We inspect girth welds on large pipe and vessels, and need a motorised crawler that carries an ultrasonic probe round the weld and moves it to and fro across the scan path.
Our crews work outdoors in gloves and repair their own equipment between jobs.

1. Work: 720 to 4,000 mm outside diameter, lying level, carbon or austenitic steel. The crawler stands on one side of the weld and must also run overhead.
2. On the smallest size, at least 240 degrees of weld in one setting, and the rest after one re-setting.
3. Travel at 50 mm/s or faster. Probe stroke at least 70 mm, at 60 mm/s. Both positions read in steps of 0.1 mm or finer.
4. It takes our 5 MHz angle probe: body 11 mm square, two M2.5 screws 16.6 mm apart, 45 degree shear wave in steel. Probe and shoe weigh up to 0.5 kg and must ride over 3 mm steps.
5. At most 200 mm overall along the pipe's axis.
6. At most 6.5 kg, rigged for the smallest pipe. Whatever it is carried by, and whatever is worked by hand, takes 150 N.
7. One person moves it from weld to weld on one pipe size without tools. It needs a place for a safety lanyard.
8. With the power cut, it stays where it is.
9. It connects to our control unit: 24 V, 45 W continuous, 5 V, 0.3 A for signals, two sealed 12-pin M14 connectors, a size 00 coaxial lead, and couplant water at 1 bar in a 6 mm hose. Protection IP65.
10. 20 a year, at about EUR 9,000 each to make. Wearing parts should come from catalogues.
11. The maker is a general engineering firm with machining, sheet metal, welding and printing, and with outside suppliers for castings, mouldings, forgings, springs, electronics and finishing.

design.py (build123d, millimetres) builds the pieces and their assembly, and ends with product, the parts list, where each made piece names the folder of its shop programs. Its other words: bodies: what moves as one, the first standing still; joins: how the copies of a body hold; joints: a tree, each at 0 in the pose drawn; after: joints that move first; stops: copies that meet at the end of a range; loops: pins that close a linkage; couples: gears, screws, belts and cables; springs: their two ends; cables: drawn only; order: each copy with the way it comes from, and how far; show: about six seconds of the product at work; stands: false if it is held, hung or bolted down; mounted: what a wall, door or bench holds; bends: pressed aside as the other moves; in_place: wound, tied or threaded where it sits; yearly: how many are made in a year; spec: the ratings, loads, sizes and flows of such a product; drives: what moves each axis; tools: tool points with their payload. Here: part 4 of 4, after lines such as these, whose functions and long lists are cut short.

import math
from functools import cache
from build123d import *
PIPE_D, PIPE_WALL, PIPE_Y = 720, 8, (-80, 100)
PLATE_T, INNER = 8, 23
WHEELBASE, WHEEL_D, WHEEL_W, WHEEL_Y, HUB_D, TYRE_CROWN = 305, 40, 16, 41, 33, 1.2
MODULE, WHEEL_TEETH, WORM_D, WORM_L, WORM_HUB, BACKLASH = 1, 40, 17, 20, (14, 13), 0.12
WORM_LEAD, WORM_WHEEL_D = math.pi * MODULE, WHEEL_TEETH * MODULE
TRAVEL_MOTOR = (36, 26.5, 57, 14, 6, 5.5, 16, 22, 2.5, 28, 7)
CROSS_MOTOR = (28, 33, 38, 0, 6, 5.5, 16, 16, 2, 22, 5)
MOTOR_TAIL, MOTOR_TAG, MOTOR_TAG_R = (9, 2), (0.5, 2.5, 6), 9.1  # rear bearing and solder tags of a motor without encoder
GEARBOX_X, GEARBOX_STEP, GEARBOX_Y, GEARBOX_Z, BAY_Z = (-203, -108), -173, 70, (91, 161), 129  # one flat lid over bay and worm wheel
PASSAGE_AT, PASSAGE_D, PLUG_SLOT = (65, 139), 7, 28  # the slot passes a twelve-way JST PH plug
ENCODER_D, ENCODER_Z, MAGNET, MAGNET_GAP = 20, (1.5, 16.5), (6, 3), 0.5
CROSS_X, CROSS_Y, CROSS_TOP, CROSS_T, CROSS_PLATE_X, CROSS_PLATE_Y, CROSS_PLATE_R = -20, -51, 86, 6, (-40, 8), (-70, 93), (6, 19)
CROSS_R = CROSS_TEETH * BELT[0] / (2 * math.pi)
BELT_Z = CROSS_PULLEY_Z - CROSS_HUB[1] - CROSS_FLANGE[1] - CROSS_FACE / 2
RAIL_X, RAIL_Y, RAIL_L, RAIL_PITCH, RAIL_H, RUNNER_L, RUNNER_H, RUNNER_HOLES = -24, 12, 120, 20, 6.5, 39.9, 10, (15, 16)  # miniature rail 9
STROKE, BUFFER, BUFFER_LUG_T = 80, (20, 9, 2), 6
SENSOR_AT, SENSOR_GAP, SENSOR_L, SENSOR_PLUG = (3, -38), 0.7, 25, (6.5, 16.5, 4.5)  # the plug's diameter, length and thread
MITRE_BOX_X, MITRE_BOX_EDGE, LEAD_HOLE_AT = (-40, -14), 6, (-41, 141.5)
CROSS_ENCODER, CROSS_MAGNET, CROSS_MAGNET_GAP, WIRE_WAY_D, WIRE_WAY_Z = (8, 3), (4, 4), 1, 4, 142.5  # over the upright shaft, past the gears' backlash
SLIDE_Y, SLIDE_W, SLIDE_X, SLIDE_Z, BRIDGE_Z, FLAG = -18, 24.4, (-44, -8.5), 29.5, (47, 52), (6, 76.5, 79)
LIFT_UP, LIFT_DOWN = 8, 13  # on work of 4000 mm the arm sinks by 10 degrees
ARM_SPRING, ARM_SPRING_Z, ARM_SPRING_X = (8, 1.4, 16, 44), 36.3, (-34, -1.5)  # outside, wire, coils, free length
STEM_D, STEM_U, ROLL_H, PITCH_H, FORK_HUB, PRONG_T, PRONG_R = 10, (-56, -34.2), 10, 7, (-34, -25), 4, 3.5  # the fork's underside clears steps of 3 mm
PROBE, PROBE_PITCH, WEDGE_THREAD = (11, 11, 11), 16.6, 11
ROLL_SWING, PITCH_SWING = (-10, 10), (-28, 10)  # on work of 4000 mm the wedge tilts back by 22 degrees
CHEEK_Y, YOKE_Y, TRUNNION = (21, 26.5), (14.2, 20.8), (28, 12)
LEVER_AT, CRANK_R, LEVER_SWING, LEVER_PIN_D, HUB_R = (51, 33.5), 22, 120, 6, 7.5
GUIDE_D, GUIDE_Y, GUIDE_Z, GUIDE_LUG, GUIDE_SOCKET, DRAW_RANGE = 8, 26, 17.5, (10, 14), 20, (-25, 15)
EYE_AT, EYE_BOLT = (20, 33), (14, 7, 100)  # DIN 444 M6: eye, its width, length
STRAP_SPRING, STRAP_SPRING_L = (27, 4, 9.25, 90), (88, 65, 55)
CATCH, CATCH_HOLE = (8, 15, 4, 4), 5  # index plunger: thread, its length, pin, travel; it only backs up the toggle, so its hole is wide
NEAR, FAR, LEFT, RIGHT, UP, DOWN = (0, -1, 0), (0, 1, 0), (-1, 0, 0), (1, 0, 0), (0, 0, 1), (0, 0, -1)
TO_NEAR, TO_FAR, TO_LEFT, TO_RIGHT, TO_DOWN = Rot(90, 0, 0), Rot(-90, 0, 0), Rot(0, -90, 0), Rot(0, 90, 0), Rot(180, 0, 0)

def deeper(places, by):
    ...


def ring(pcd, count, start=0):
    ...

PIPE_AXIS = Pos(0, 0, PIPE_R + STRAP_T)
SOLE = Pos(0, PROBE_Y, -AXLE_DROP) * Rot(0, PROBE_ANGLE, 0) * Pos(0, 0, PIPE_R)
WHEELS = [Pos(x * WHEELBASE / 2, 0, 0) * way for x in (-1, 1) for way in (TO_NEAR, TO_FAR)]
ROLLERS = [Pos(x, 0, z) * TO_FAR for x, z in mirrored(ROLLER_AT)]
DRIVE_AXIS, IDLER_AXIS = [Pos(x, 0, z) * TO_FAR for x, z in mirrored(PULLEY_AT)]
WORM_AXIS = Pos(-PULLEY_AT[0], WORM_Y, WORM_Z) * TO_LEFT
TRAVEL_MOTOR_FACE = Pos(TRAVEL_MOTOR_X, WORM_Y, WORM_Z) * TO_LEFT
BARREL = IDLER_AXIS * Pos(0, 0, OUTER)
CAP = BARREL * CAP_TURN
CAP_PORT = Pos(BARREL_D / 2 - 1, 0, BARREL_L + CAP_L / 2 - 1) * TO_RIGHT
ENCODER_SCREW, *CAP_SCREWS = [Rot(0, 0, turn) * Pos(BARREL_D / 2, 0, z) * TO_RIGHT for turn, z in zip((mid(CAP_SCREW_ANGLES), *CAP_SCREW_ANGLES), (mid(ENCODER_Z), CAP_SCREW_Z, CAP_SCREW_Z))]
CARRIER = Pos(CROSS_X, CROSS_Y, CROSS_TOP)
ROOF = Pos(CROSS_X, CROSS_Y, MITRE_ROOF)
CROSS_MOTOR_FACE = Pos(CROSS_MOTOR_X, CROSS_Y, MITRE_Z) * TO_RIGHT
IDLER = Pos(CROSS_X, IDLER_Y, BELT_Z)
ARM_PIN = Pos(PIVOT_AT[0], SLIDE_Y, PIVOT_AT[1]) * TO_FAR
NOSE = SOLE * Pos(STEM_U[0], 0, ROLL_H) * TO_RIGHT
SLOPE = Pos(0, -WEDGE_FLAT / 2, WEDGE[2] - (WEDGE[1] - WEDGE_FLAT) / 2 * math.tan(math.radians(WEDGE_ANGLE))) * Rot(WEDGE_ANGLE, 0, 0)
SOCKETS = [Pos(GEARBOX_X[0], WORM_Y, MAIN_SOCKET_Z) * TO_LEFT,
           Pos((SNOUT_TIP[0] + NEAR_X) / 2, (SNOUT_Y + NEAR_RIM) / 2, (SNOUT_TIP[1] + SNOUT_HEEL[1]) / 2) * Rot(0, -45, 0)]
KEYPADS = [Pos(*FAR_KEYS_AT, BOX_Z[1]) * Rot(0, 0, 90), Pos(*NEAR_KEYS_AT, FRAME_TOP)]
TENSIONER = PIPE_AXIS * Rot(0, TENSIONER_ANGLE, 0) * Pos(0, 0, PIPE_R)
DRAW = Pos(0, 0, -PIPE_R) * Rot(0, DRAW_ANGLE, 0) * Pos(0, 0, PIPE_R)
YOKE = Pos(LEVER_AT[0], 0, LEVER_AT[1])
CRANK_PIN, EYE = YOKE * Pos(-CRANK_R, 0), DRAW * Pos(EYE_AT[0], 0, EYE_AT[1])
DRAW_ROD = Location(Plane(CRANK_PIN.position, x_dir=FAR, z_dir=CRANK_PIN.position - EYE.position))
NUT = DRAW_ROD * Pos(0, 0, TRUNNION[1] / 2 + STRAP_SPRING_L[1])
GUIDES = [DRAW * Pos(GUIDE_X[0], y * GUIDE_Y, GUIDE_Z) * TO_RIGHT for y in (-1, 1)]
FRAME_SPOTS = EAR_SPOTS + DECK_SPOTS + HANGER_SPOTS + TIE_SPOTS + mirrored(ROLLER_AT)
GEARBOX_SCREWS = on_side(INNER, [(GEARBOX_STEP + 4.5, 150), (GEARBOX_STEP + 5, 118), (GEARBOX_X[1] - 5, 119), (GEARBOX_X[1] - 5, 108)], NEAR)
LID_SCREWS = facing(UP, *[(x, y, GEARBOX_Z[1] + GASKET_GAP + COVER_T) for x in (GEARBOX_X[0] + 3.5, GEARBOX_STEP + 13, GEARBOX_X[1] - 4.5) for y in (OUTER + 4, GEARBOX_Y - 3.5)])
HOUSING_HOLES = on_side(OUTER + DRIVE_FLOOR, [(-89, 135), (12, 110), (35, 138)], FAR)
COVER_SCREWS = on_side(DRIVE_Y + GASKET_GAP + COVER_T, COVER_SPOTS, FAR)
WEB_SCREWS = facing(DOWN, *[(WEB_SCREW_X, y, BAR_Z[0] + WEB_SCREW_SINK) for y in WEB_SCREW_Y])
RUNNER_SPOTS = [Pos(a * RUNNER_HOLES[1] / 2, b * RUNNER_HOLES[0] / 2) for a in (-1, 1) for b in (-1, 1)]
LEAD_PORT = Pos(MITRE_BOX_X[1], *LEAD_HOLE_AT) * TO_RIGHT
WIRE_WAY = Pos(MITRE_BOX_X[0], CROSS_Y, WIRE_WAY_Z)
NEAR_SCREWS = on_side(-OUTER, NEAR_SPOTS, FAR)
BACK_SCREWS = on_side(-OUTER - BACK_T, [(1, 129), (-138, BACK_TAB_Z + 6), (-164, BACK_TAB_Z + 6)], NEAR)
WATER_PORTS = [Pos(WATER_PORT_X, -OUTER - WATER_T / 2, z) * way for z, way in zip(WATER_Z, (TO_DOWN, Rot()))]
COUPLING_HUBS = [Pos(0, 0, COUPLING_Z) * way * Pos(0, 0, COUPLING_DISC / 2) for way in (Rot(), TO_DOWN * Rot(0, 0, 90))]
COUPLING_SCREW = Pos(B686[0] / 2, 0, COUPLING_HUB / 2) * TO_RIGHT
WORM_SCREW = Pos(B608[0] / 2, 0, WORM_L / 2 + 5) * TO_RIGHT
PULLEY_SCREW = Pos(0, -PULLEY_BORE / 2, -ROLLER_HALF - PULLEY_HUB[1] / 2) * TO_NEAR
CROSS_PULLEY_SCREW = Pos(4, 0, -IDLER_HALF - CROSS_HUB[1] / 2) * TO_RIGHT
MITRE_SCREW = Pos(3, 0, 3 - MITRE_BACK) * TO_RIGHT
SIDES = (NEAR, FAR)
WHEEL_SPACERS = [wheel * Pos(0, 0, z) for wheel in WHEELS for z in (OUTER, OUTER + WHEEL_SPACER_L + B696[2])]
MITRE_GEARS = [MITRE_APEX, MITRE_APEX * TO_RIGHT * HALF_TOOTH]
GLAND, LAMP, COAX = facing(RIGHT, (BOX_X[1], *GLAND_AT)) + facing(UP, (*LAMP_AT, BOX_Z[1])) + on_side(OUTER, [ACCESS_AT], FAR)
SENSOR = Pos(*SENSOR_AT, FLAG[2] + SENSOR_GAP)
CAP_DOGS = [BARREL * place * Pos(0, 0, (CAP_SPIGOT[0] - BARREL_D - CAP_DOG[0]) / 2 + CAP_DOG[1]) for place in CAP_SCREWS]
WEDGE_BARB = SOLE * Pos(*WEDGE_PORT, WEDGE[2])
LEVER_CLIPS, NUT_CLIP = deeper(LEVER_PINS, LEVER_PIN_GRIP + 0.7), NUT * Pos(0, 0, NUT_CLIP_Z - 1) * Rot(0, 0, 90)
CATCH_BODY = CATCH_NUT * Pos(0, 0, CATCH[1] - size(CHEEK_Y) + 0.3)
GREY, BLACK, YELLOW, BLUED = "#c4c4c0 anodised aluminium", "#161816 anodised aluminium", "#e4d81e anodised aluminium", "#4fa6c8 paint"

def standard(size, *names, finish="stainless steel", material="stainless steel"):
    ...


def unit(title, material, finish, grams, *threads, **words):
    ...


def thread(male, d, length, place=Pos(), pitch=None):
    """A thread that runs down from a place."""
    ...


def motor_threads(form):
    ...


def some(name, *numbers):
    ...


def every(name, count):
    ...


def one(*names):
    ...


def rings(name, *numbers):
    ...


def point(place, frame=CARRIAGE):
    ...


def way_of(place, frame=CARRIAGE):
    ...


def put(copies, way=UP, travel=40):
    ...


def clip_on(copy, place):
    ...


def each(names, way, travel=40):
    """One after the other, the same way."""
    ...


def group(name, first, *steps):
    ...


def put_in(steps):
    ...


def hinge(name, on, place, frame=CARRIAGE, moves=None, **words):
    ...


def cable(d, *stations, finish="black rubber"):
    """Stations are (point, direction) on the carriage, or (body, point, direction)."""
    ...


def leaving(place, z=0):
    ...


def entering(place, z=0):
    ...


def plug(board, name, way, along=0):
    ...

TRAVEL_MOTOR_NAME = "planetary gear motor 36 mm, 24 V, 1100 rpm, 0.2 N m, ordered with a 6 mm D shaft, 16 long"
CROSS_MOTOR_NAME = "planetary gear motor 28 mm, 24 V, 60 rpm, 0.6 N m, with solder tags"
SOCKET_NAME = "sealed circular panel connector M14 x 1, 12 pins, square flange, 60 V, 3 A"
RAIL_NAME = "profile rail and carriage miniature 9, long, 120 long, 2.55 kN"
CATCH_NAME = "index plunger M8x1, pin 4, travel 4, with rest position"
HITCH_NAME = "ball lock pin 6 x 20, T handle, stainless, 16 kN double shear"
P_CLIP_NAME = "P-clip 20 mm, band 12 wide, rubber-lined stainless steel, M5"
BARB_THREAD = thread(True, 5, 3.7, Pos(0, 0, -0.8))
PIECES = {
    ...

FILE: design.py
    "Cross belt": unit("timing belt round-tooth 3 mm, 9 wide, endless, 357 long, 119 teeth", "rubber", "black rubber", 7.4),
    "Strap pulley": unit("timing pulley T10, 16 teeth, 25 mm belt, ordered with bore 12, keyway and short hub", "aluminium", "aluminium", 140, thread(False, 4, 6, PULLEY_SCREW * Pos(0, 0, 6))),
    "Cross pulley": unit("flanged timing pulley HTD 3M, 30 teeth, for 9 mm belt, bore 8, with set screw", "aluminium", "aluminium", 24, thread(False, 4, 6, CROSS_PULLEY_SCREW * Pos(0, 0, 6))),
    "Worm": unit("worm module 1, 1 start, pitch diameter 17, bore 8, steel, hardened and ground", "steel", "steel", 27, thread(False, 3, 3, WORM_SCREW * Pos(0, 0, 3))),
    "Worm wheel": unit("throated worm wheel module 1, 40 teeth, bronze, ordered with bore 10 and keyway", "bronze", "bronze", 97),
    "Coupling hub": unit("hub for Oldham coupling 12.7, bore 6, aluminium, 0.6 N m", "aluminium", "aluminium", 1.7, thread(False, 3, 3.3, COUPLING_SCREW * Pos(0, 0, 3.3))),
    "Coupling disc": unit("torque disc for Oldham coupling 12.7, acetal, 0.6 N m", "plastic", "black plastic", 0.6),
    "Mitre gear": unit("mitre gear module 1, 20 teeth, bore 6, steel", "steel", "steel", 13, thread(False, 3, 4, MITRE_SCREW * Pos(0, 0, 4))),
    "Travel motor": unit(TRAVEL_MOTOR_NAME + ", with encoder", "steel", "steel", 355, *motor_threads(TRAVEL_MOTOR)),
    "Travel motor shaft": unit(TRAVEL_MOTOR_NAME + ", with encoder", "steel", "steel", 5),
    "Cross motor": unit(CROSS_MOTOR_NAME, "steel", "steel", 171, *motor_threads(CROSS_MOTOR)),
    "Cross motor shaft": unit(CROSS_MOTOR_NAME, "steel", "steel", 5.3),
    "Rail": unit(RAIL_NAME, "stainless steel", "stainless steel", 46),
    "Runner": unit(RAIL_NAME, "stainless steel", "stainless steel", 26, *[thread(False, 3, 3, place) for place in deeper(RUNNER_SPOTS, -RUNNER_H)]),
    "Shaft seal": unit("rotary shaft seal 14 x 24 x 7, type A, nbr", "rubber", "black rubber", 4.8),
    "Arm bush": unit("flanged plain bush 5 x 7 x 5, flange 11, plastic", "plastic", "grey plastic", 0.3),
    "Roll bush": unit("flanged plain bush 6 x 8 x 10, flange 12, plastic", "plastic", "grey plastic", 0.4),
    "Guide bush": unit("flanged plain bush 8 x 10 x 10, flange 15, plastic", "plastic", "grey plastic", 0.55),
    "Trunnion bush": unit("flanged plain bush 10 x 12 x 10, flange 18, plastic", "plastic", "grey plastic", 0.7),
    "Spring seat": unit("shim ring DIN 988 20 x 28 x 1, stainless", "stainless steel", "stainless steel", 2.4),
    "Nut thrust washer": unit("thrust washer 20 x 28 x 1, glass-filled PTFE", "PTFE", "white plastic", 0.7),
    "Arm shim": unit("shim ring DIN 988 5 x 10 x 0.2, stainless", "stainless steel", "stainless steel", 0.09),
    "Arm wave washer": unit("wave spring washer 5.2 x 10 x 0.15, for 5 mm shaft, stainless, 20 N", "stainless spring steel", "stainless steel", 0.07, flexible=True),
    "Hitch pin": unit(HITCH_NAME, "stainless steel", "stainless steel", 8.6),
    "Hitch handle": unit(HITCH_NAME, "nylon", "black plastic", 4.7),
    "Hitch button": unit(HITCH_NAME, "aluminium", "aluminium", 0.42),
    "Umbilical clip": unit(P_CLIP_NAME, "stainless steel", "stainless steel", 7.7),
    "Umbilical liner": unit(P_CLIP_NAME, "rubber", "black rubber", 2.1),
    "Key": unit("parallel key 4 x 4 x 16 to DIN 6885 A, stainless", "stainless steel", "stainless steel", 2),
    "Wheel key": unit("parallel key 3 x 3 x 12 to DIN 6885 A, stainless", "stainless steel", "stainless steel", 0.8),
    "Roll pivot": unit("shoulder screw 6 x 10, M5, stainless A2", "stainless steel", "stainless steel", 5.9, thread(True, 5, 7.1, Pos(0, 0, -2.4))),
    "Eye bolt": unit("eye bolt DIN 444 LB M6 x 100, threaded to the eye, 8.8, zinc-nickel plated", "steel", "zinc steel", 24, thread(True, 6, EYE_BOLT[2] - 12, Pos(0, 0, EYE_BOLT[2]))),
    "Catch body": unit(CATCH_NAME, "stainless steel", "stainless steel", 6, thread(True, CATCH[0], CATCH[1] - 1, Pos(0, 0, -1), 1)),
    "Catch pin": unit(CATCH_NAME, "stainless steel", "stainless steel", 6),
    "Pitch pivot": unit("set screw with dog point ISO4028 M4x6, stainless", "stainless steel", "stainless steel", 0.4, thread(True, 4, 4)),
    "Cap set screw": unit("set screw with dog point ISO4028 M3x5, stainless", "stainless steel", "stainless steel", 0.15, thread(True, 3, 3.5)),
    "End washer": unit("large washer ISO 7093 M3, 9 x 0.8, A2", "stainless steel", "stainless steel", 0.35),
    "Wheel washer": unit("penny washer M4, 16 x 1.2, A2", "stainless steel", "stainless steel", 1.8),
    "Worm washer": unit("large washer ISO 7093 M4, 12 x 1, A2", "stainless steel", "stainless steel", 0.8),
    "Gap pad": unit("self-adhesive thermal gap pad 10 x 10 x 3.5, silicone, 3 W/m K", "silicone", "grey plastic", 1),
    "Absorber": unit("ultrasonic damping compound, filled polyurethane, poured", "resin", "black plastic", 1.5),
    "Wear pin": unit("carbide pin 2 x 2.5", "tungsten carbide", "steel", 0.12),
    "Board spacer": unit("round spacer M2.5 x 3, bore 2.7, outside 5, nylon", "nylon", "white plastic", 0.05),
    "Hose barb": unit("nickel-plated hose barb M5, for 4 mm hose, with sealing ring", "brass", "nickel", 3.4, BARB_THREAD),
    "Wedge barb": unit("nickel-plated bulkhead hose barb M5 x 11, for 4 mm hose, with sealing ring", "brass", "nickel", 4.2, thread(True, 5, WEDGE_THREAD - 0.8, Pos(0, 0, -0.8))),
    "Seal washer": unit("bonded seal M4, 4.5 x 7 x 1, stainless with NBR lip", "stainless steel", "stainless steel", 0.15),
    "Inlet barb": unit("nickel-plated hose barb M5, for 6 mm hose, with sealing ring", "brass", "nickel", 5, BARB_THREAD),
    "Knob": unit("tapered handle 22 x 38, M6, phenolic", "bakelite", "black plastic", 14, thread(False, 6, 8, TO_DOWN)),
    "Main socket": unit(SOCKET_NAME + ", key A", "aluminium", GREY, 9, thread(True, 14, 8, Pos(0, 0, 13), 1)),
    "Near socket": unit(SOCKET_NAME + ", key B", "aluminium", GREY, 9),
    "Plug": unit("sealed circular cable plug M14 x 1, 12 contacts, 60 V, 3 A, key A", "aluminium", "#4a4c48 paint", 12, thread(False, 14, 7, Pos(0, 0, 13), 1)),
    "Keypad": unit("self-adhesive membrane keypad, 2 keys, 24 V 30 mA, IP67", "plastic", "black plastic", 1),
    "Lamp": unit("panel LED indicator 6 mm, red, 2 V 10 mA, IP67", "plastic", "red plastic", 1, thread(True, 6, 9, pitch=0.75)),
    "Small gland": unit("cable gland M6 x 1, cable 2 to 3.2 mm, IP68", "nylon", "black plastic", 1.5, thread(True, 6, 5)),
    "Passage grommet": unit("sleeve grommet 7 x 4.5 x 14, silicone", "silicone", "black rubber", 0.4),
    "Lead grommet": unit("sleeve grommet 5 x 3.2 x 12, silicone", "silicone", "black rubber", 0.2),
    "Encoder grommet": unit("sleeve grommet 4 x 2.4 x 8, silicone", "silicone", "black rubber", 0.1),
    "Coaxial socket": unit("coaxial panel feed-through, 00 series, 50 ohm, M7 x 0.5", "brass", "#30322e paint", 5, thread(True, 7, PLATE_T + 3, pitch=0.5)),
    "Encoder": unit("sealed on-axis magnetic encoder 20 mm, 5 V 20 mA, 4096 steps", "aluminium", "aluminium", 12),
    "Magnet": unit("encoder magnet 6 x 3, neodymium, diametrically magnetised", "neodymium", "nickel", 0.64),
    "Cross encoder": unit("sealed on-axis magnetic encoder 8 x 3, 5 V 26 mA, 4096 steps, with flying leads", "aluminium", "aluminium", 0.4),
    "Cross magnet": unit("encoder magnet 4 x 4, samarium cobalt, diametrically magnetised", "samarium cobalt", "nickel", 0.4),
    "Home sensor": unit("inductive proximity sensor M5 x 0.5 with M5 connector, 5 to 24 V 10 mA, range 1.5 mm on all metals", "stainless steel", "black plastic", 3,
                        thread(True, 5, SENSOR_L, Pos(0, 0, SENSOR_L), 0.5)),
    "Sensor plug": unit("moulded cable socket M5, 3 contacts, straight, IP67", "plastic", "black plastic", 2, thread(False, 5, SENSOR_PLUG[2], pitch=0.5)),
    "Sensor nut": unit("thin nut M5 x 0.5, 7 across flats, stainless", "stainless steel", "stainless steel", 0.4, thread(False, 5, 2.5, Pos(0, 0, 2.5), 0.5)),
    "Breather": unit("membrane vent plug M5, IP68", "nylon", "black plastic", 0.6, thread(True, 5, 4)),
    "Probe": unit("ultrasonic angle-beam transducer 5 MHz, 6 mm element, screw-on", "stainless steel", "#8f968c paint", 9),
    **standard("GLAND M12", "Gland", finish="black plastic", material="nylon"),
    **standard("ORING 20.5x1", "Cap ring", finish="black rubber", material="rubber NBR"),
    **standard("BEARING 696", "Wheel bearing inner", "Wheel bearing outer", "Cross bearing inner", "Cross bearing outer"),
    **standard("BEARING 608", "Roller bearing inner", "Roller bearing outer", "Worm bearing inner", "Worm bearing outer"),
    **standard("BEARING 6900", "Shaft bearing inner", "Shaft bearing outer"),
    **standard("BEARING 686", "Floating bearing inner", "Floating bearing outer"),
    **standard("ISO10642 M5x20", "Handle screw"),
    **standard("ISO10642 M4x16", "Frame screw"),
    **standard("ISO10642 M3x12", "Near housing screw"),
    **standard("ISO7380 M5x10", "Umbilical screw"),
    **standard("ISO7380 M4x16", "Gearbox screw"),
    **standard("ISO7380 M4x10", "Housing screw", "Back plate screw"),
    **standard("ISO7380 M4x30", "Web screw"),
    **standard("ISO7380 M4x8", "Shaft end screw"),
    **standard("ISO7380 M3x10", "Barrel screw"),
    **standard("ISO7380 M3x8", "Cheek screw"),
    **standard("ISO7380 M3x8", "Carrier screw", finish=BLUED),
    **standard("ISO7380 M3x6", "End screw"),
    **standard("ISO7380 M2.5x8", "Worm cap screw", "Lid screw", "Cover screw", "Board screw"),
    **standard("ISO7380 M2.5x6", "Socket screw", finish=BLUED),
    **standard("ISO4017 M4x8", "Idler bolt"),
    **standard("ISO4762 M4x16", "Clamp screw"),
    **standard("ISO4762 M4x12", "Beam screw"),
    **standard("ISO4762 M3x30", "Mitre box screw", finish=BLUED),
    **standard("ISO4762 M3x16", "Slide screw", "Water block screw"),
    **standard("ISO4762 M3x10", "Cross motor screw"),
    **standard("ISO4762 M3x8", "Travel motor screw", "Rail screw"),
    **standard("ISO4762 M2.5x8", "Jaw screw", "Probe screw"),
    **standard("ISO4026 M10x10", "Spring plug"),
    **standard("ISO4026 M4x8", "Stem set screw"),
    **standard("ISO4026 M4x6", "Cross pulley set screw"),
    **standard("ISO4026 M4x5", "Pulley set screw"),
    **standard("ISO4026 M4x4", "Lobe set screw"),
    **standard("ISO4026 M3x4", "Mitre set screw", "Encoder set screw"),
    **standard("ISO4026 M3x3", "Worm set screw"),
    **standard("ISO7040 M5", "Wheel nut", finish="#2f7f86 paint"),
    **standard("ISO10511 M4", "Arm nut"),
    **standard("ISO7089 M5", "Arm thrust washer", "Umbilical washer"),
    **standard("ISO7089 M4", "Arm washer"),
    **standard("ISO4035 M8x1", "Catch nut"),
    **standard("ISO2338 6x12", "Stop pin", "Trunnion pin"),
    **standard("ISO2338 2.5x6", "Cheek dowel"),
    **{name: {**standard(f"DIN6799 {groove}", name)[name], "flexible": True} for name, groove in (("Lever clip", 5), ("Nut clip", 8))},
}

WHEEL_WAYS = list(enumerate(2 * SIDES, 1))
NEAR_FRAME_SCREWS, FAR_FRAME_SCREWS = [some("Frame screw", *range(1 + k * len(FRAME_SPOTS), 1 + (k + 1) * len(FRAME_SPOTS))) for k in (0, 1)]
ALONG_STEM, OFF_SOLE, OFF_SLOPE, OFF_SNOUT = way_of(NOSE), way_of(SOLE), way_of(SOLE * SLOPE), way_of(SOCKETS[1])
COVER_STOPS = every("Cover stop", len(LID_SCREWS + COVER_SCREWS))
OFF_TENSIONER, ALONG_GUIDE, ALONG_ROD, TO_EYE = [way_of(place, TENSIONER) for place in (Pos(), GUIDES[0], DRAW_ROD, DRAW_ROD * TO_DOWN)]

TRAVEL_DRIVE = [  # the gearbox is packed with worm gear grease through its window
    group("seal", "Seal carrier-1", put(one("Shaft seal"), FAR)), *each(["@seal", "Seal sleeve-1"], FAR), put(one("Wheel key"), RIGHT, 10),
    *each(one("Worm wheel", "Wheel washer", "Shaft end screw", "Gearbox"), FAR), put(every("Gearbox screw", len(GEARBOX_SCREWS)), NEAR),
    group("worm", "Worm shaft-1", put(rings("Floating", 1), RIGHT), put(one("Coupling hub"), RIGHT), put(one("Worm"), LEFT), put(every("Worm set screw", 2)),
          put(rings("Worm", 1), LEFT), *each(["Worm washer-1", "Shaft end screw-2"], LEFT)),
    {**put(["@worm"], LEFT, 70), "lead": WORM_LEAD, "at": point(WORM_AXIS)}, put(one("Worm cap"), LEFT), put(every("Worm cap screw", 3), LEFT), put(one("Coupling disc"), RIGHT, 10),
    put(one("Passage grommet"), RIGHT), put(one("Main socket"), LEFT), put(every("Socket screw", 4), LEFT),  # its wires are threaded through the open bay, and get their plug
    group("drive housing", "Drive housing-1",
          {"group": "travel motor", "steps": [{"put": one("Travel motor", "Travel motor shaft")}, put(some("Coupling hub", 2), LEFT),
                                              put(some("Worm set screw", 3), way_of(WORM_AXIS * COUPLING_HUBS[1] * COUPLING_SCREW))]},
          {"put": ["@travel motor"], "path": [(TRAVEL_MOTOR[6] + 2.5, 0, 0), (0, 50, 0)]}, put(every("Travel motor screw", 4), LEFT)),
    {"put": ["@drive housing"], "path": [(8, 0, 0), (0, 50, 0)]}, *[put(every(name, len(HOUSING_HOLES)), FAR, 50) for name in ("Seal washer", "Housing screw")]]

CROSS_MOTOR_UNIT = group(  # wired and tried on the bench with its mitre box, and only then closed
    "near housing", "Near housing-1",
    {"put": one("Cross motor", "Cross motor shaft"), "path": [(-CROSS_MOTOR[6] - 1, 0, 0), (0, 40, 0)]},
    put(every("Cross motor screw", 4) + one("Lead grommet", "Encoder grommet"), RIGHT), put(some("Mitre gear", 2), RIGHT), put(some("Mitre set screw", 2), way_of(MITRE_GEARS[1] * MITRE_SCREW)),
    group("mitre box", "Mitre box-1", put(one("Cross encoder"), DOWN), put(one("Breather") + ["Small gland-2"], RIGHT)), put(["@mitre box"], RIGHT), put(every("Mitre box screw", 2), RIGHT),
    put(one("Near socket"), OFF_SNOUT), put(some("Socket screw", 5, 6, 7, 8), OFF_SNOUT), put(some("Keypad", 2)),
    put(some("Board spacer", 3, 4), FAR), put(one("Cross board"), FAR), put(some("Board screw", 3, 4), FAR),
    put(one("Near gasket"), FAR), put(every("Back plate stop", len(NEAR_SCREWS)), FAR), put(one("Back plate"), FAR), put(every("Near housing screw", len(NEAR_SCREWS)), FAR))

PROBE_HOLDER = group(
    "probe holder", "Arm-1",
    put(some("Arm bush", 1), NEAR), put(some("Arm bush", 2), FAR), put(one("Stem"), ALONG_STEM), put(one("Stem set screw"), FAR),
    group("fork", "Fork-1", put(one("Roll bush"), ALONG_STEM)), *each(["@fork", "Roll pivot-1"], ALONG_STEM, 60),
    group("wedge", "Wedge-1", put(one("Absorber"), OFF_SOLE), put(every("Wear pin", 4), way_of(SOLE * TO_DOWN), 10),  # the absorber is poured into its pocket
          put(one("Probe"), OFF_SLOPE), put(every("Probe screw", 2), OFF_SLOPE), put(one("Wedge barb"), OFF_SOLE)),
    put(["@wedge"], ALONG_STEM), put(some("Pitch pivot", 1), NEAR), put(some("Pitch pivot", 2, 3), FAR))

CROSS_AXIS = group(
    "cross axis", "Cross plate-1",
    group("upright shaft", "Carrier-1", put(rings("Cross", 1)), *each(some("Spacer", 1, 2, 3), UP), put(rings("Cross", 2)), put(some("Spacer", 4)), put(one("Cross shaft"), DOWN, 70),
          put(some("Mitre gear", 1)), put(some("Mitre set screw", 1), RIGHT), put(one("Cross magnet"))),
    put(["@upright shaft"]), put(every("Carrier screw", 4)), put(one("Cross pulley"), DOWN), put(one("Cross pulley set screw"), RIGHT),
    group("idler", "Cross idler-1", put(rings("Cross", 3)), put(rings("Cross", 4)), put(one("Idler stud")), *each(one("End washer", "End screw"), DOWN)),
    put(one("Idler bolt")), put(["@idler"], DOWN),
    {"put": one("Cross belt"), "in_place": "threaded"},  # endless, and walked over the flanges with the idler slid in
    {"put": one("Belt jaw"), "path": [(-3, 0, 0), (0, 0, -40)]},
    group("rail bar", "Rail bar-1", put(one("Buffer"), FAR), put(some("Buffer", 2), NEAR)),
    put(["@rail bar"], DOWN), put(every("Web screw", len(WEB_SCREWS)), DOWN), put(one("Rail", "Runner"), DOWN), put(some("Rail screw", 4, 5, 6), DOWN),
    {**put(some("Rail screw", 1, 2, 3), DOWN), "aside": {"Runner-1": (0, RAIL_L / 2, 0)}},
    group("slide", "Slide-1", put(some("Cheek dowel", 1, 2), NEAR), put(some("Cheek dowel", 3, 4), FAR)),
    put(["@slide"], RIGHT, 60), put(every("Slide screw", 4), DOWN), put(every("Jaw screw", 2), RIGHT),
    put(some("Cheek", 1), NEAR), put(some("Cheek screw", 1, 2), NEAR), put(one("Arm pin"), NEAR), PROBE_HOLDER,
    *each(["Arm thrust washer-1", "@probe holder", "Arm shim-1", "Arm wave washer-1", "Arm shim-2", "Cheek-2"], FAR, 50), put(some("Cheek screw", 3, 4), FAR), *each(one("Arm washer", "Arm nut"), FAR),
    *each(one("Arm spring", "Spring plug"), LEFT, 50),
    group("home sensor", "Home sensor-1", put(one("Sensor nut"), DOWN)), put(["@home sensor"]),
    CROSS_MOTOR_UNIT, put(["@near housing"], UP, 50), put(one("Lobe set screw"), RIGHT), put(one("Sensor plug"), UP, 10))

SCANNER = group(
    "scanner", "Far plate-1",
    *[group(f"roller {k}", f"Roller-{k}", put(rings("Roller", 2 * k - 1), NEAR), put(some("Roller axle", k), NEAR, 60), *each(some("Roller sleeve", 4 * k - 3, 4 * k - 2), FAR),
            put(rings("Roller", 2 * k), FAR), put(some("Roller sleeve", 4 * k - 1), NEAR), put(some("Roller sleeve", 4 * k), FAR)) for k in (1, 2)],
    *each(["@roller 1", "@roller 2"], NEAR), put(every("Tie", 2) + every("Ear", 2) + every("Axle", 2) + one("Deck", "Hanger"), NEAR), put(FAR_FRAME_SCREWS, FAR),
    *[group(f"pulley {k}", shaft, put(some("Key", k), RIGHT), put(some("Strap pulley", k), NEAR, 60), put(some("Pulley set screw", k)),
            put(rings("Shaft", 2 * k - 1), NEAR), put(rings("Shaft", 2 * k), FAR)) for k, shaft in enumerate(one("Drive shaft", "Encoder shaft"), 1)],
    *each(["@pulley 1", "@pulley 2"], NEAR, 60), put(one("Magnet"), FAR), *TRAVEL_DRIVE, put(one("Near plate"), NEAR), put(NEAR_FRAME_SCREWS, NEAR),
    put(one("Keypad", "Lamp")), put(one("Gland"), RIGHT), put(one("Coaxial socket"), FAR), put(one("Encoder barrel"), FAR), put(every("Barrel screw", 3), FAR),
    put(one("Encoder"), FAR), put(one("Encoder set screw"), way_of(BARREL * ENCODER_SCREW), 12),
    group("encoder cap", "Encoder cap-1", put(one("Cap ring"), NEAR), put(one("Small gland"), way_of(CAP * CAP_PORT), 12)), put(["@encoder cap"], FAR),
    *[put([screw], way_of(place), 12) for screw, place in zip(every("Cap set screw", 2), CAP_DOGS)],
    put(every("Board spacer", 2) + one("Gap pad"), FAR), put(one("Travel board"), FAR), put(every("Board screw", 2), FAR),  # all leads are plugged in before the covers go on
    put(one("Lid gasket")), put(COVER_STOPS[:len(LID_SCREWS)]), put(one("Gearbox lid")), put(every("Lid screw", len(LID_SCREWS))),
    put(one("Drive gasket"), FAR), put(COVER_STOPS[len(LID_SCREWS):], FAR), put(one("Drive cover"), FAR), put(every("Cover screw", len(COVER_SCREWS)), FAR),
    put(one("Plug"), LEFT), put(one("Umbilical clip", "Umbilical liner"), FAR), *each(one("Umbilical washer", "Umbilical screw"), FAR),
    *[group(f"wheel {k}", f"Wheel hub-{k}", put(some("Tyre", k), way), put(rings("Wheel", 2 * k - 1), (0, -way[1], 0)),
            put(some("Wheel spacer", 2 * k), way), put(rings("Wheel", 2 * k), way)) for k, way in WHEEL_WAYS],
    *[step for k, way in WHEEL_WAYS for step in each([f"Wheel spacer-{2 * k - 1}", f"@wheel {k}", f"Wheel spacer-{len(WHEEL_SPACERS) + k}", f"Wheel nut-{k}"], way)],
    CROSS_AXIS, put(["@cross axis"], NEAR, 150), put(every("Beam screw", 2), UP, 80), put(every("Back plate screw", len(BACK_SCREWS)), NEAR),
    group("water block", "Water block-1", put(one("Hose barb"), DOWN), put(one("Inlet barb"))), put(["@water block"], NEAR), put(every("Water block screw", 2), NEAR),
    put(one("Handle")), put(some("Handle screw", 1), LEFT), put(some("Handle screw", 2), RIGHT))

TENSIONER_UNIT = group(
    "tensioner", "Tensioner frame-1",
    put(every("Guide rod", 2), ALONG_GUIDE), put(some("Stop pin", 1), NEAR), put(some("Stop pin", 2), FAR),
    {"put": one("Strap anchor end"), "in_place": "threaded"}, put(one("Strap clamp"), way_of(TO_DOWN, TENSIONER)), put(every("Clamp screw", 4), OFF_TENSIONER),
    group("lever", "Yoke-1", *each(one("Lever", "Knob"), OFF_TENSIONER),
          group("trunnion", "Trunnion-1", put(one("Trunnion bush"), TO_EYE)), put(["@trunnion"], ALONG_ROD), put(some("Trunnion pin", 1), NEAR), put(some("Trunnion pin", 2), FAR),
          group("tension nut", "Tension nut-1", *each(one("Nut thrust washer", "Spring seat"), TO_EYE, 120)),
          *each(["Strap spring-1", "@tension nut"], ALONG_ROD, 120), clip_on("Nut clip-1", NUT_CLIP), put(one("Eye bolt"), TO_EYE, 60)),
    put(["@lever"], OFF_TENSIONER, 60), put(some("Lever pin", 1), NEAR), put(some("Lever pin", 2), FAR), *[clip_on(*pair) for pair in zip(every("Lever clip", 2), LEVER_CLIPS)],
    {"group": "catch", "steps": [{"put": one("Catch body", "Catch pin")}, put(one("Catch nut"), FAR)]}, put(["@catch"], NEAR),
    group("draw block", "Draw block-1", put(some("Guide bush", 1, 2), tuple(-Vector(ALONG_GUIDE)), 15), put(some("Guide bush", 3, 4), ALONG_GUIDE, 15),
          {"put": some("Strap anchor end", 2), "in_place": "threaded"}, put(some("Strap clamp", 2), way_of(DRAW * TO_DOWN, TENSIONER)), put(some("Clamp screw", 5, 6, 7, 8), way_of(DRAW, TENSIONER))),
    put(["@draw block"], ALONG_GUIDE, 120), put(one("Hitch pin", "Hitch handle", "Hitch button"), NEAR))

TENSIONER_BODIES = {
    "draw block": one("Draw block", "Hitch pin", "Hitch handle", "Hitch button") + ["Strap clamp-2", "Strap anchor end-2"] + some("Clamp screw", 5, 6, 7, 8) + every("Guide bush", 4),
    "lever": one("Yoke", "Lever", "Knob"),
    "trunnion": one("Trunnion", "Trunnion bush") + every("Trunnion pin", 2),
    "draw rod": one("Tension nut", "Nut thrust washer", "Spring seat", "Nut clip", "Eye bolt"),
    "catch": one("Catch pin"),
}
MOVING = {
    **{f"wheel {k}": some("Wheel hub", k) + some("Tyre", k) + some("Wheel bearing outer", 2 * k - 1, 2 * k) for k, _ in WHEEL_WAYS},
    **{f"roller {k}": some("Roller", k) + some("Roller bearing outer", 2 * k - 1, 2 * k) for k in (1, 2)},
    "drive pulley": one("Drive shaft", "Strap pulley", "Key", "Pulley set screw", "Seal sleeve", "Wheel key", "Worm wheel", "Wheel washer", "Shaft end screw") + some("Shaft bearing inner", 1, 2),
    "encoder pulley": one("Encoder shaft", "Magnet") + ["Strap pulley-2", "Key-2", "Pulley set screw-2"] + some("Shaft bearing inner", 3, 4),
    "worm": one("Worm shaft", "Worm", "Worm bearing inner", "Floating bearing inner", "Worm washer", "Coupling disc", "Travel motor shaft") + ["Shaft end screw-2"] + every("Coupling hub", 2) + every("Worm set screw", 3),
    "cross shaft": one("Cross shaft", "Cross magnet", "Cross pulley", "Cross pulley set screw", "Mitre gear", "Mitre set screw") + some("Cross bearing inner", 1, 2) + every("Spacer", 4),
    "cross motor": ["Cross motor shaft-1", "Mitre gear-2", "Mitre set screw-2"],
    "cross idler": one("Cross idler") + some("Cross bearing outer", 3, 4),
    "slide": one("Runner", "Slide", "Belt jaw", "Arm pin", "Arm washer", "Arm nut", "Arm thrust washer", "Arm wave washer", "Arm spring", "Spring plug") + every("Arm shim", 2)
             + every("Cheek dowel", 4) + every("Slide screw", 4) + every("Jaw screw", 2) + every("Cheek", 2) + every("Cheek screw", 4),
    "arm": one("Arm", "Stem", "Stem set screw", "Roll pivot") + every("Arm bush", 2),
    "fork": one("Fork", "Roll bush") + every("Pitch pivot", 3),
    "wedge": one("Wedge", "Absorber", "Probe", "Wedge barb") + every("Probe screw", 2) + every("Wear pin", 4),
}
CROSS_RANGE = [RAIL_Y - SLIDE_Y + end * STROKE / 2 for end in (-1, 1)]
SPRING_RANGE = [STRAP_SPRING_L[k] - STRAP_SPRING_L[1] for k in (2, 0)]
PINNED_RANGE = [DRAW_RANGE[0], -SPRING_RANGE[0]]  # of the draw block, with the nut as set
SCAN_STEP = 12


MOTOR_SOCKET = TRAVEL_MOTOR_FACE * Pos(0, 0, -sum(TRAVEL_MOTOR[1:4])) * TO_DOWN
MOTOR_TAGS = [CROSS_MOTOR_FACE * place * TO_DOWN for place in deeper(ring(2 * MOTOR_TAG_R, 2), sum(CROSS_MOTOR[1:3]) + MOTOR_TAG[2])]

CABLES = [
    # Inside the housings they are bundles of single PTFE wires. Their crimped contacts, 1.5 wide, are threaded one by one through glands and grommets
    # and then clicked into the plugs
    cable(3.5, entering(SOCKETS[0], -9), ((GEARBOX_STEP, *PASSAGE_AT), RIGHT), ((-97, *PASSAGE_AT), RIGHT), ((-76, 68, 124), RIGHT), ((-38, 68, 124), RIGHT), plug(0, "control", (0.6, -0.2, 1))),
    cable(2.5, leaving(MOTOR_SOCKET, -2), ((16, 61.5, 121), UP), ((11, 67, 146), (-0.3, 0.1, 1)), ((-2, 70, 157), LEFT), plug(0, "motor", (-1, -0.4, 0))),
    cable(1.2, entering(KEYPADS[0], -6), ((22, 66, 160), (-1, 0.2, -0.6)), plug(0, "keys", (-1, -0.3, -0.3), -2)),
    *[cable(1.2, entering(LAMP * Pos(x, 0), -9), ((24, 68, 152 - x), (-1, 0.2, -0.5)), plug(0, "keys", (-1, -0.3, 0), pin)) for x, pin in ((-1.5, 2), (1.5, 4))],
    cable(3, leaving(BARREL, ENCODER_Z[1] + 2), leaving(CAP * CAP_PORT, -3), leaving(CAP * CAP_PORT, 15), entering(GLAND, 22), entering(GLAND, -8),
          ((26, 60, 152), (-0.8, 0.6, -0.6)), ((-6, 71, 149), LEFT), plug(0, "sensor", (-1, -0.6, 0))),
    cable(3.5, entering(SOCKETS[1], -9), ((-152, -44, 152), (-0.3, 0.1, -1)), plug(1, "control", (-0.2, -0.6, -1))),
    *[cable(1.2, leaving(tag), ((-128, -46, z), (-0.6, 0.3, 0.6)), plug(1, "motor", (-1, -0.6, 0.3), pin)) for tag, z, pin in zip(MOTOR_TAGS, (127, 137), (5, 3))],
    cable(1.2, leaving(ROOF, CROSS_ENCODER[1]), ((CROSS_X, CROSS_Y, WIRE_WAY_Z - 4), UP), ((CROSS_X - 4, CROSS_Y, WIRE_WAY_Z), LEFT), leaving(WIRE_WAY * TO_LEFT, 15),
          ((-120, -47, 143), LEFT), plug(1, "motor", (-1, -0.4, 0), -2)),
    cable(1.2, entering(KEYPADS[1], -6), ((-82, -45, 147), LEFT), ((-134, -41, 140), (-0.6, 0, -1)), plug(1, "keys", (-0.3, -0.6, -1))),
    cable(2.5, plug(1, "sensor", (1, 0.6, 0)), ((-116, -42, 148), RIGHT), ((-60, *LEAD_HOLE_AT), RIGHT), leaving(LEAD_PORT, 15), ((9, -40, 133), DOWN),
          entering(SENSOR, SENSOR_L + SENSOR_PLUG[1] - SENSOR_PLUG[2])),
    cable(2.5, ("wedge", *leaving(SOLE * SLOPE, PROBE[2] + 5)), ((100, -4, 75), UP), ((60, -6, 112), UP),
          leaving(COAX, -PLATE_T - 3)),  # 170 mm long: its loop between the plates pays out until the arm is on its lower stop
    cable(6, leaving(WATER_PORTS[0], 13), ((55, -11, 79), (-0.1, 0.9, -0.2)), ((88, 19, 71), (0.6, -0.1, -0.1)),
          ("wedge", *entering(WEDGE_BARB, 13)), finish="clear"),  # its loop pays out over the whole stroke
]


SEALED = [one("Worm cap", "Gearbox"), one("Seal carrier", "Gearbox"), one("Seal sleeve", "Drive shaft"), one("Drive housing", "Gearbox"), one("Near housing", "Mitre box"), one("Mitre box", "Carrier")]
LOCKED = [*[(f"{screw}-{k}", f"{hub}-{k}") for screw, hub in (("Pulley set screw", "Strap pulley"), ("Mitre set screw", "Mitre gear")) for k in (1, 2)],
          *zip(every("Worm set screw", 3), one("Worm") + every("Coupling hub", 2)), *zip(every("Shaft end screw", 2), one("Drive shaft", "Worm shaft")),
          *[(pivot, "Fork-1") for pivot in every("Pitch pivot", 3)], one("End screw", "Idler stud"), one("Cross pulley set screw", "Cross pulley"), one("Lobe set screw", "Mitre box"),
          *[(screw, "Encoder barrel-1") for screw in one("Encoder set screw") + every("Cap set screw", 2)],
          one("Spring plug", "Slide"), one("Stem set screw", "Arm"), one("Roll pivot", "Stem"), one("Knob", "Lever")]
PRESSED = [("Arm bush", 2, "Arm"), ("Roll bush", 1, "Fork"), ("Guide bush", 4, "Draw block"), ("Trunnion bush", 1, "Trunnion"),
           ("Cheek dowel", 4, "Slide"), ("Stop pin", 2, "Tensioner frame"), ("Trunnion pin", 2, "Trunnion"),
           ("Passage grommet", 1, "Gearbox"), ("Lead grommet", 1, "Near housing"), ("Encoder grommet", 1, "Near housing"),
           ("Shaft seal", 1, "Seal carrier"), ("Floating bearing inner", 1, "Worm shaft"), ("Lever", 1, "Yoke")]
CLIPPED = [*zip(every("Lever clip", 2), every("Lever pin", 2)), one("Nut clip", "Tension nut"), one("Hitch pin", "Draw block")]


def travel_to(degrees):
    return {"travel": degrees, **{f"wheel {k}": degrees * PIPE_D / WHEEL_D for k, _ in WHEEL_WAYS}}


product = {
    "name": "Ultrasonic girth weld scanner",
    "yearly": 20,
    "pieces": PIECES,
    # The strap's tension, set to 450 to 600 N, holds carriage and tensioner on the work, overhead too; a lanyard through the near plate's eye backs it up. The strap itself lies still.
    # Here the tensioner counts with the work and the strap with the carriage
    "bodies": {"work": one("Pipe", "Tensioner frame"),
               "carriage": one("Strap") + [copy for copy in put_in([SCANNER]) if copy not in sum(MOVING.values(), [])],
               **MOVING, **TENSIONER_BODIES},
    "joins": [*[[f"Tyre-{k}", f"Wheel hub-{k}", "press"] for k, _ in WHEEL_WAYS],
              *[[f"Wheel bearing outer-{n}", f"Wheel hub-{(n + 1) // 2}", "press"] for n in range(1, 9)],
              *[[f"Roller bearing outer-{n}", f"Roller-{(n + 1) // 2}", "press"] for n in range(1, 5)],
              # The k5 journals and the oversize of bushes, grommets and seal are drawn at nominal size
              *[[f"Shaft bearing inner-{n}", "Drive shaft-1" if n < 3 else "Encoder shaft-1", "press"] for n in range(1, 5)],
              *[[copy, f"{seat}-1", "press"] for name, count, seat in PRESSED for copy in every(name, count)],
              *[[*pair, "snap"] for pair in CLIPPED],
              *[[copy, "Wedge-1", "glue"] for copy in one("Absorber") + every("Wear pin", 4)], *[[rod, "Tensioner frame-1", "glue"] for rod in every("Guide rod", 2)],
              ["Magnet-1", "Encoder shaft-1", "glue"], ["Cross magnet-1", "Cross shaft-1", "glue"], ["Cross encoder-1", "Mitre box-1", "glue"],
              *[[buffer, "Rail bar-1", "glue"] for buffer in every("Buffer", 2)], ["Gap pad-1", "Drive housing-1", "glue"], ["Keypad-1", "Drive housing-1", "glue"], ["Keypad-2", "Near housing-1", "glue"],
              *[[f"Cross bearing outer-{n}", "Carrier-1" if n < 3 else "Cross idler-1", "glue"] for n in range(1, 5)],  # retaining compound
              *[[*pair, "glue"] for pair in SEALED + LOCKED]],  # flange sealant and thread locker, which part with hand tools
    "joints": [
        # The stretch under the tensioner is scanned after the strap is shifted.
        # Toward each end of the range the strap lifts the tensioner off the work and gives back 6 mm, which the spring takes up for 110 N and which leaves 340 N at the least; it is drawn lying still
        hinge("travel", "work", TO_FAR, PIPE_AXIS, moves="carriage", range=[-20, 250]),
        *[hinge(f"wheel {k}", "carriage", Pos(wheel.position) * TO_FAR) for k, wheel in enumerate(deeper(WHEELS, -WHEEL_Y), 1)],
        *[hinge(f"roller {k}", "carriage", roller) for k, roller in enumerate(ROLLERS, 1)],
        hinge("drive pulley", "carriage", DRIVE_AXIS), hinge("encoder pulley", "carriage", IDLER_AXIS), hinge("worm", "carriage", WORM_AXIS),
        {"name": "cross", "type": "slide", "on": "carriage", "moves": "slide", "at": point(Pos(CROSS_X + CROSS_R, SLIDE_Y, BELT_Z)), "axis": FAR, "range": CROSS_RANGE},
        hinge("cross shaft", "carriage", CARRIER), hinge("cross motor", "carriage", CROSS_MOTOR_FACE), hinge("cross idler", "carriage", IDLER),
        # The probe stands on this ring at 0; on larger work the arm sinks by up to LIFT_DOWN more, until its heel meets the slide
        hinge("lift", "slide", ARM_PIN * TO_DOWN, moves="arm", range=[0, LIFT_UP]),
        hinge("roll", "arm", NOSE, moves="fork", range=ROLL_SWING, holds_by="load", after={"lift": LIFT_UP}),
        hinge("pitch", "fork", SOLE * Pos(0, 0, PITCH_H) * TO_FAR, moves="wedge", range=PITCH_SWING, holds_by="load", after={"lift": LIFT_UP}),
        # The strap is cut to the girth and clamped by whole teeth, once for each size of work. At each weld the draw block is slid on and pinned, and the nut is run up
        # finger-tight; the lever then draws 24 mm, which gives 480 N on this ring, and goes 4.5 mm past centre.
        {"name": "catch", "type": "slide", "on": "work", "moves": "catch", "at": point(CATCH_BODY, TENSIONER), "axis": NEAR, "range": [0, CATCH[3]]},
        hinge("lever", "work", YOKE * TO_FAR, TENSIONER, range=[0, LEVER_SWING], holds_by=["Catch pin-1", "Yoke-1"], after={"catch": CATCH[3], "spring": SPRING_RANGE[1]}),
        hinge("trunnion", "lever", CRANK_PIN * TO_FAR, TENSIONER),
        {"name": "spring", "type": "slide", "on": "trunnion", "moves": "draw rod", "at": point(DRAW_ROD, TENSIONER), "axis": ALONG_ROD, "range": SPRING_RANGE, "after": {"lever": 0}},
        {"name": "draw", "type": "slide", "on": "work", "moves": "draw block", "at": point(DRAW * Pos(0, 0, GUIDE_Z), TENSIONER), "axis": ALONG_GUIDE, "range": PINNED_RANGE},
    ],
    "loops": [{"between": ["draw rod", "draw block"], "at": point(EYE, TENSIONER), "axis": FAR}],
    "stops": [*[{"joint": "cross", "at": at, "between": ["Runner-1", buffer]} for at, buffer in zip(CROSS_RANGE, every("Buffer", 2))],
              {"joint": "lift", "at": LIFT_UP, "between": ["Arm-1", "Slide-1"]},
              *[{"joint": "roll", "at": at, "between": ["Fork-1", "Stem-1"]} for at in ROLL_SWING],
              *[{"joint": "pitch", "at": at, "between": ["Wedge-1", "Pitch pivot-3"]} for at in PITCH_SWING],
              {"joint": "lever", "at": 0, "between": ["Yoke-1", "Tensioner frame-1"]}, {"joint": "lever", "at": LEVER_SWING, "between": ["Yoke-1", "Stop pin-1"]},
              {"joint": "spring", "at": SPRING_RANGE[0], "between": ["Tension nut-1", "Trunnion-1"]}, {"joint": "spring", "at": SPRING_RANGE[1], "between": ["Nut clip-1", "Trunnion bush-1"]},
              {"joint": "draw", "at": DRAW_RANGE[0], "between": ["Guide bush-1", "Tensioner frame-1"]}, {"joint": "draw", "at": PINNED_RANGE[1], "between": ["Tension nut-1", "Trunnion-1"]}],
    "couples": [
        {"follows": "drive pulley", "drive": "travel", "between": ["Strap pulley-1", "Strap anchor end-1"], "belt": "Strap-1", "crossed": True},
        {"follows": "encoder pulley", "drive": "drive pulley", "between": ["Strap pulley-2", "Strap pulley-1"], "belt": "Strap-1"},
        *[{"follows": f"roller {k}", "drive": "drive pulley", "between": [f"Roller-{k}", "Strap pulley-1"], "belt": "Strap-1", "crossed": True} for k in (1, 2)],
        {"follows": "worm", "drive": "drive pulley", "ratio": -WHEEL_TEETH, "between": ["Worm-1", "Worm wheel-1"]},
        {"follows": "cross shaft", "drive": "cross", "ratio": math.degrees(1 / CROSS_R), "between": ["Cross pulley-1", "Belt jaw-1"], "belt": "Cross belt-1"},
        {"follows": "cross idler", "drive": "cross shaft", "between": ["Cross idler-1", "Cross pulley-1"], "belt": "Cross belt-1"},
        {"follows": "cross motor", "drive": "cross shaft", "ratio": -1, "between": ["Mitre gear-2", "Mitre gear-1"]},
    ],
    "springs": [{"copy": "Arm spring-1", "from": ["slide", point(Pos(ARM_SPRING_X[0], SLIDE_Y, ARM_SPRING_Z))], "to": ["arm", point(Pos(ARM_SPRING_X[1], SLIDE_Y, ARM_SPRING_Z))]},
                {"copy": "Strap spring-1", "from": ["trunnion", point(DRAW_ROD * Pos(0, 0, TRUNNION[1] / 2), TENSIONER)], "to": ["draw rod", point(NUT, TENSIONER)]}],
    "bends": [["Strap anchor end-2", "Strap-1"]],
    # Supply: 24 V, 3 A, fused, and 5 V, 0.3 A from the control unit, which stands apart, through the main socket (travel) and the near socket (cross).
    # Each rail has its own return, and the two meet only in the control unit: the motor's current lifts the power ground by up to 1.3 V, and leaves the signal ground alone.
    # The unit's latching stop button cuts the 24 V rail; the 5 V rail keeps the encoders and the home sensor live.
    # Travel motor, 1.5 A rated, limited to 1.9 A, and its encoder: the travel board's bridge driver, by its motor lead.
    # Cross motor, 0.35 A rated, limited to 0.7 A: the cross board's bridge driver, by two wires. Cross encoder: the same plug, through the mitre box.
    # Position encoder: the travel board's sensor plug, through both glands. Home sensor: the cross board's sensor plug, through the mitre box.
    # Keypads: each board's keys plug, and on by one line a key to the controller, which jogs within the limits. Lamp: the travel board's keys plug.
    # Probe: coaxial lead to the feed-through in the far plate. Couplant: hose from the water block.
    # The two control leads, the coaxial lead and the water hose come in one sleeve, which the umbilical clip grips; they fan out slack from there.
    "cables": CABLES,
    # Travel: 0.2 N m x 40 x 0.45 at a pitch radius of 25.5 mm is 141 N along the strap. Cross: 0.6 N m x 0.9 at 14.3 mm is 37 N.
    "drives": [{"joint": "travel", "by": one("Travel motor", "Travel motor shaft"), "rated": 51, "peak": 66, "speed": 9.5},
               {"joint": "cross", "by": one("Cross motor", "Cross motor shaft"), "rated": 37, "peak": 74, "speed": 70}],
    "tools": [{"on": "Wedge-1", "at": point(SOLE), "payload_kg": 0.5}],
    # For service, with its cover off and two plugs pulled, the drive housing comes off with three screws: the main plug passes its slot, and the encoder's the gland's hole.
    # The near housing comes off closed, with its mitre box, by three screws, a set screw and the sensor's plug; the whole cross axis by five screws.
    "order": [SCANNER, TENSIONER_UNIT, {"put": one("Pipe")}, put(["@scanner"], UP, 100), put(["@tensioner"], OFF_TENSIONER), {"put": one("Strap"), "in_place": "threaded"}],
    "show": [*[step for k in range(3) for step in ({"move": {"cross": CROSS_RANGE[1 - k % 2]}, "seconds": 1}, {"move": travel_to(SCAN_STEP * (k + 1)), "seconds": 0.6})],
             {"move": {**travel_to(150), "cross": 0}, "seconds": 3}],
    "stands": False,
    "mounted": one("Pipe"),
    "spec": {"grams": 5100,  # an estimate: 4.5 kg for the scanner, 0.6 kg for strap and tensioner
             "volts": 24, "watts": 45, "ip": 65,
             "loads": [{"on": "Handle-1", "newtons": 150, "way": UP}, {"joint": "lever", "newtons": 150}],
             "flows": [{"of": "water", "bar": 1, "in": point(WATER_PORTS[1] * Pos(0, 0, 16)), "out": point(WATER_PORTS[0] * Pos(0, 0, 11)), "bore": 2}]},
}
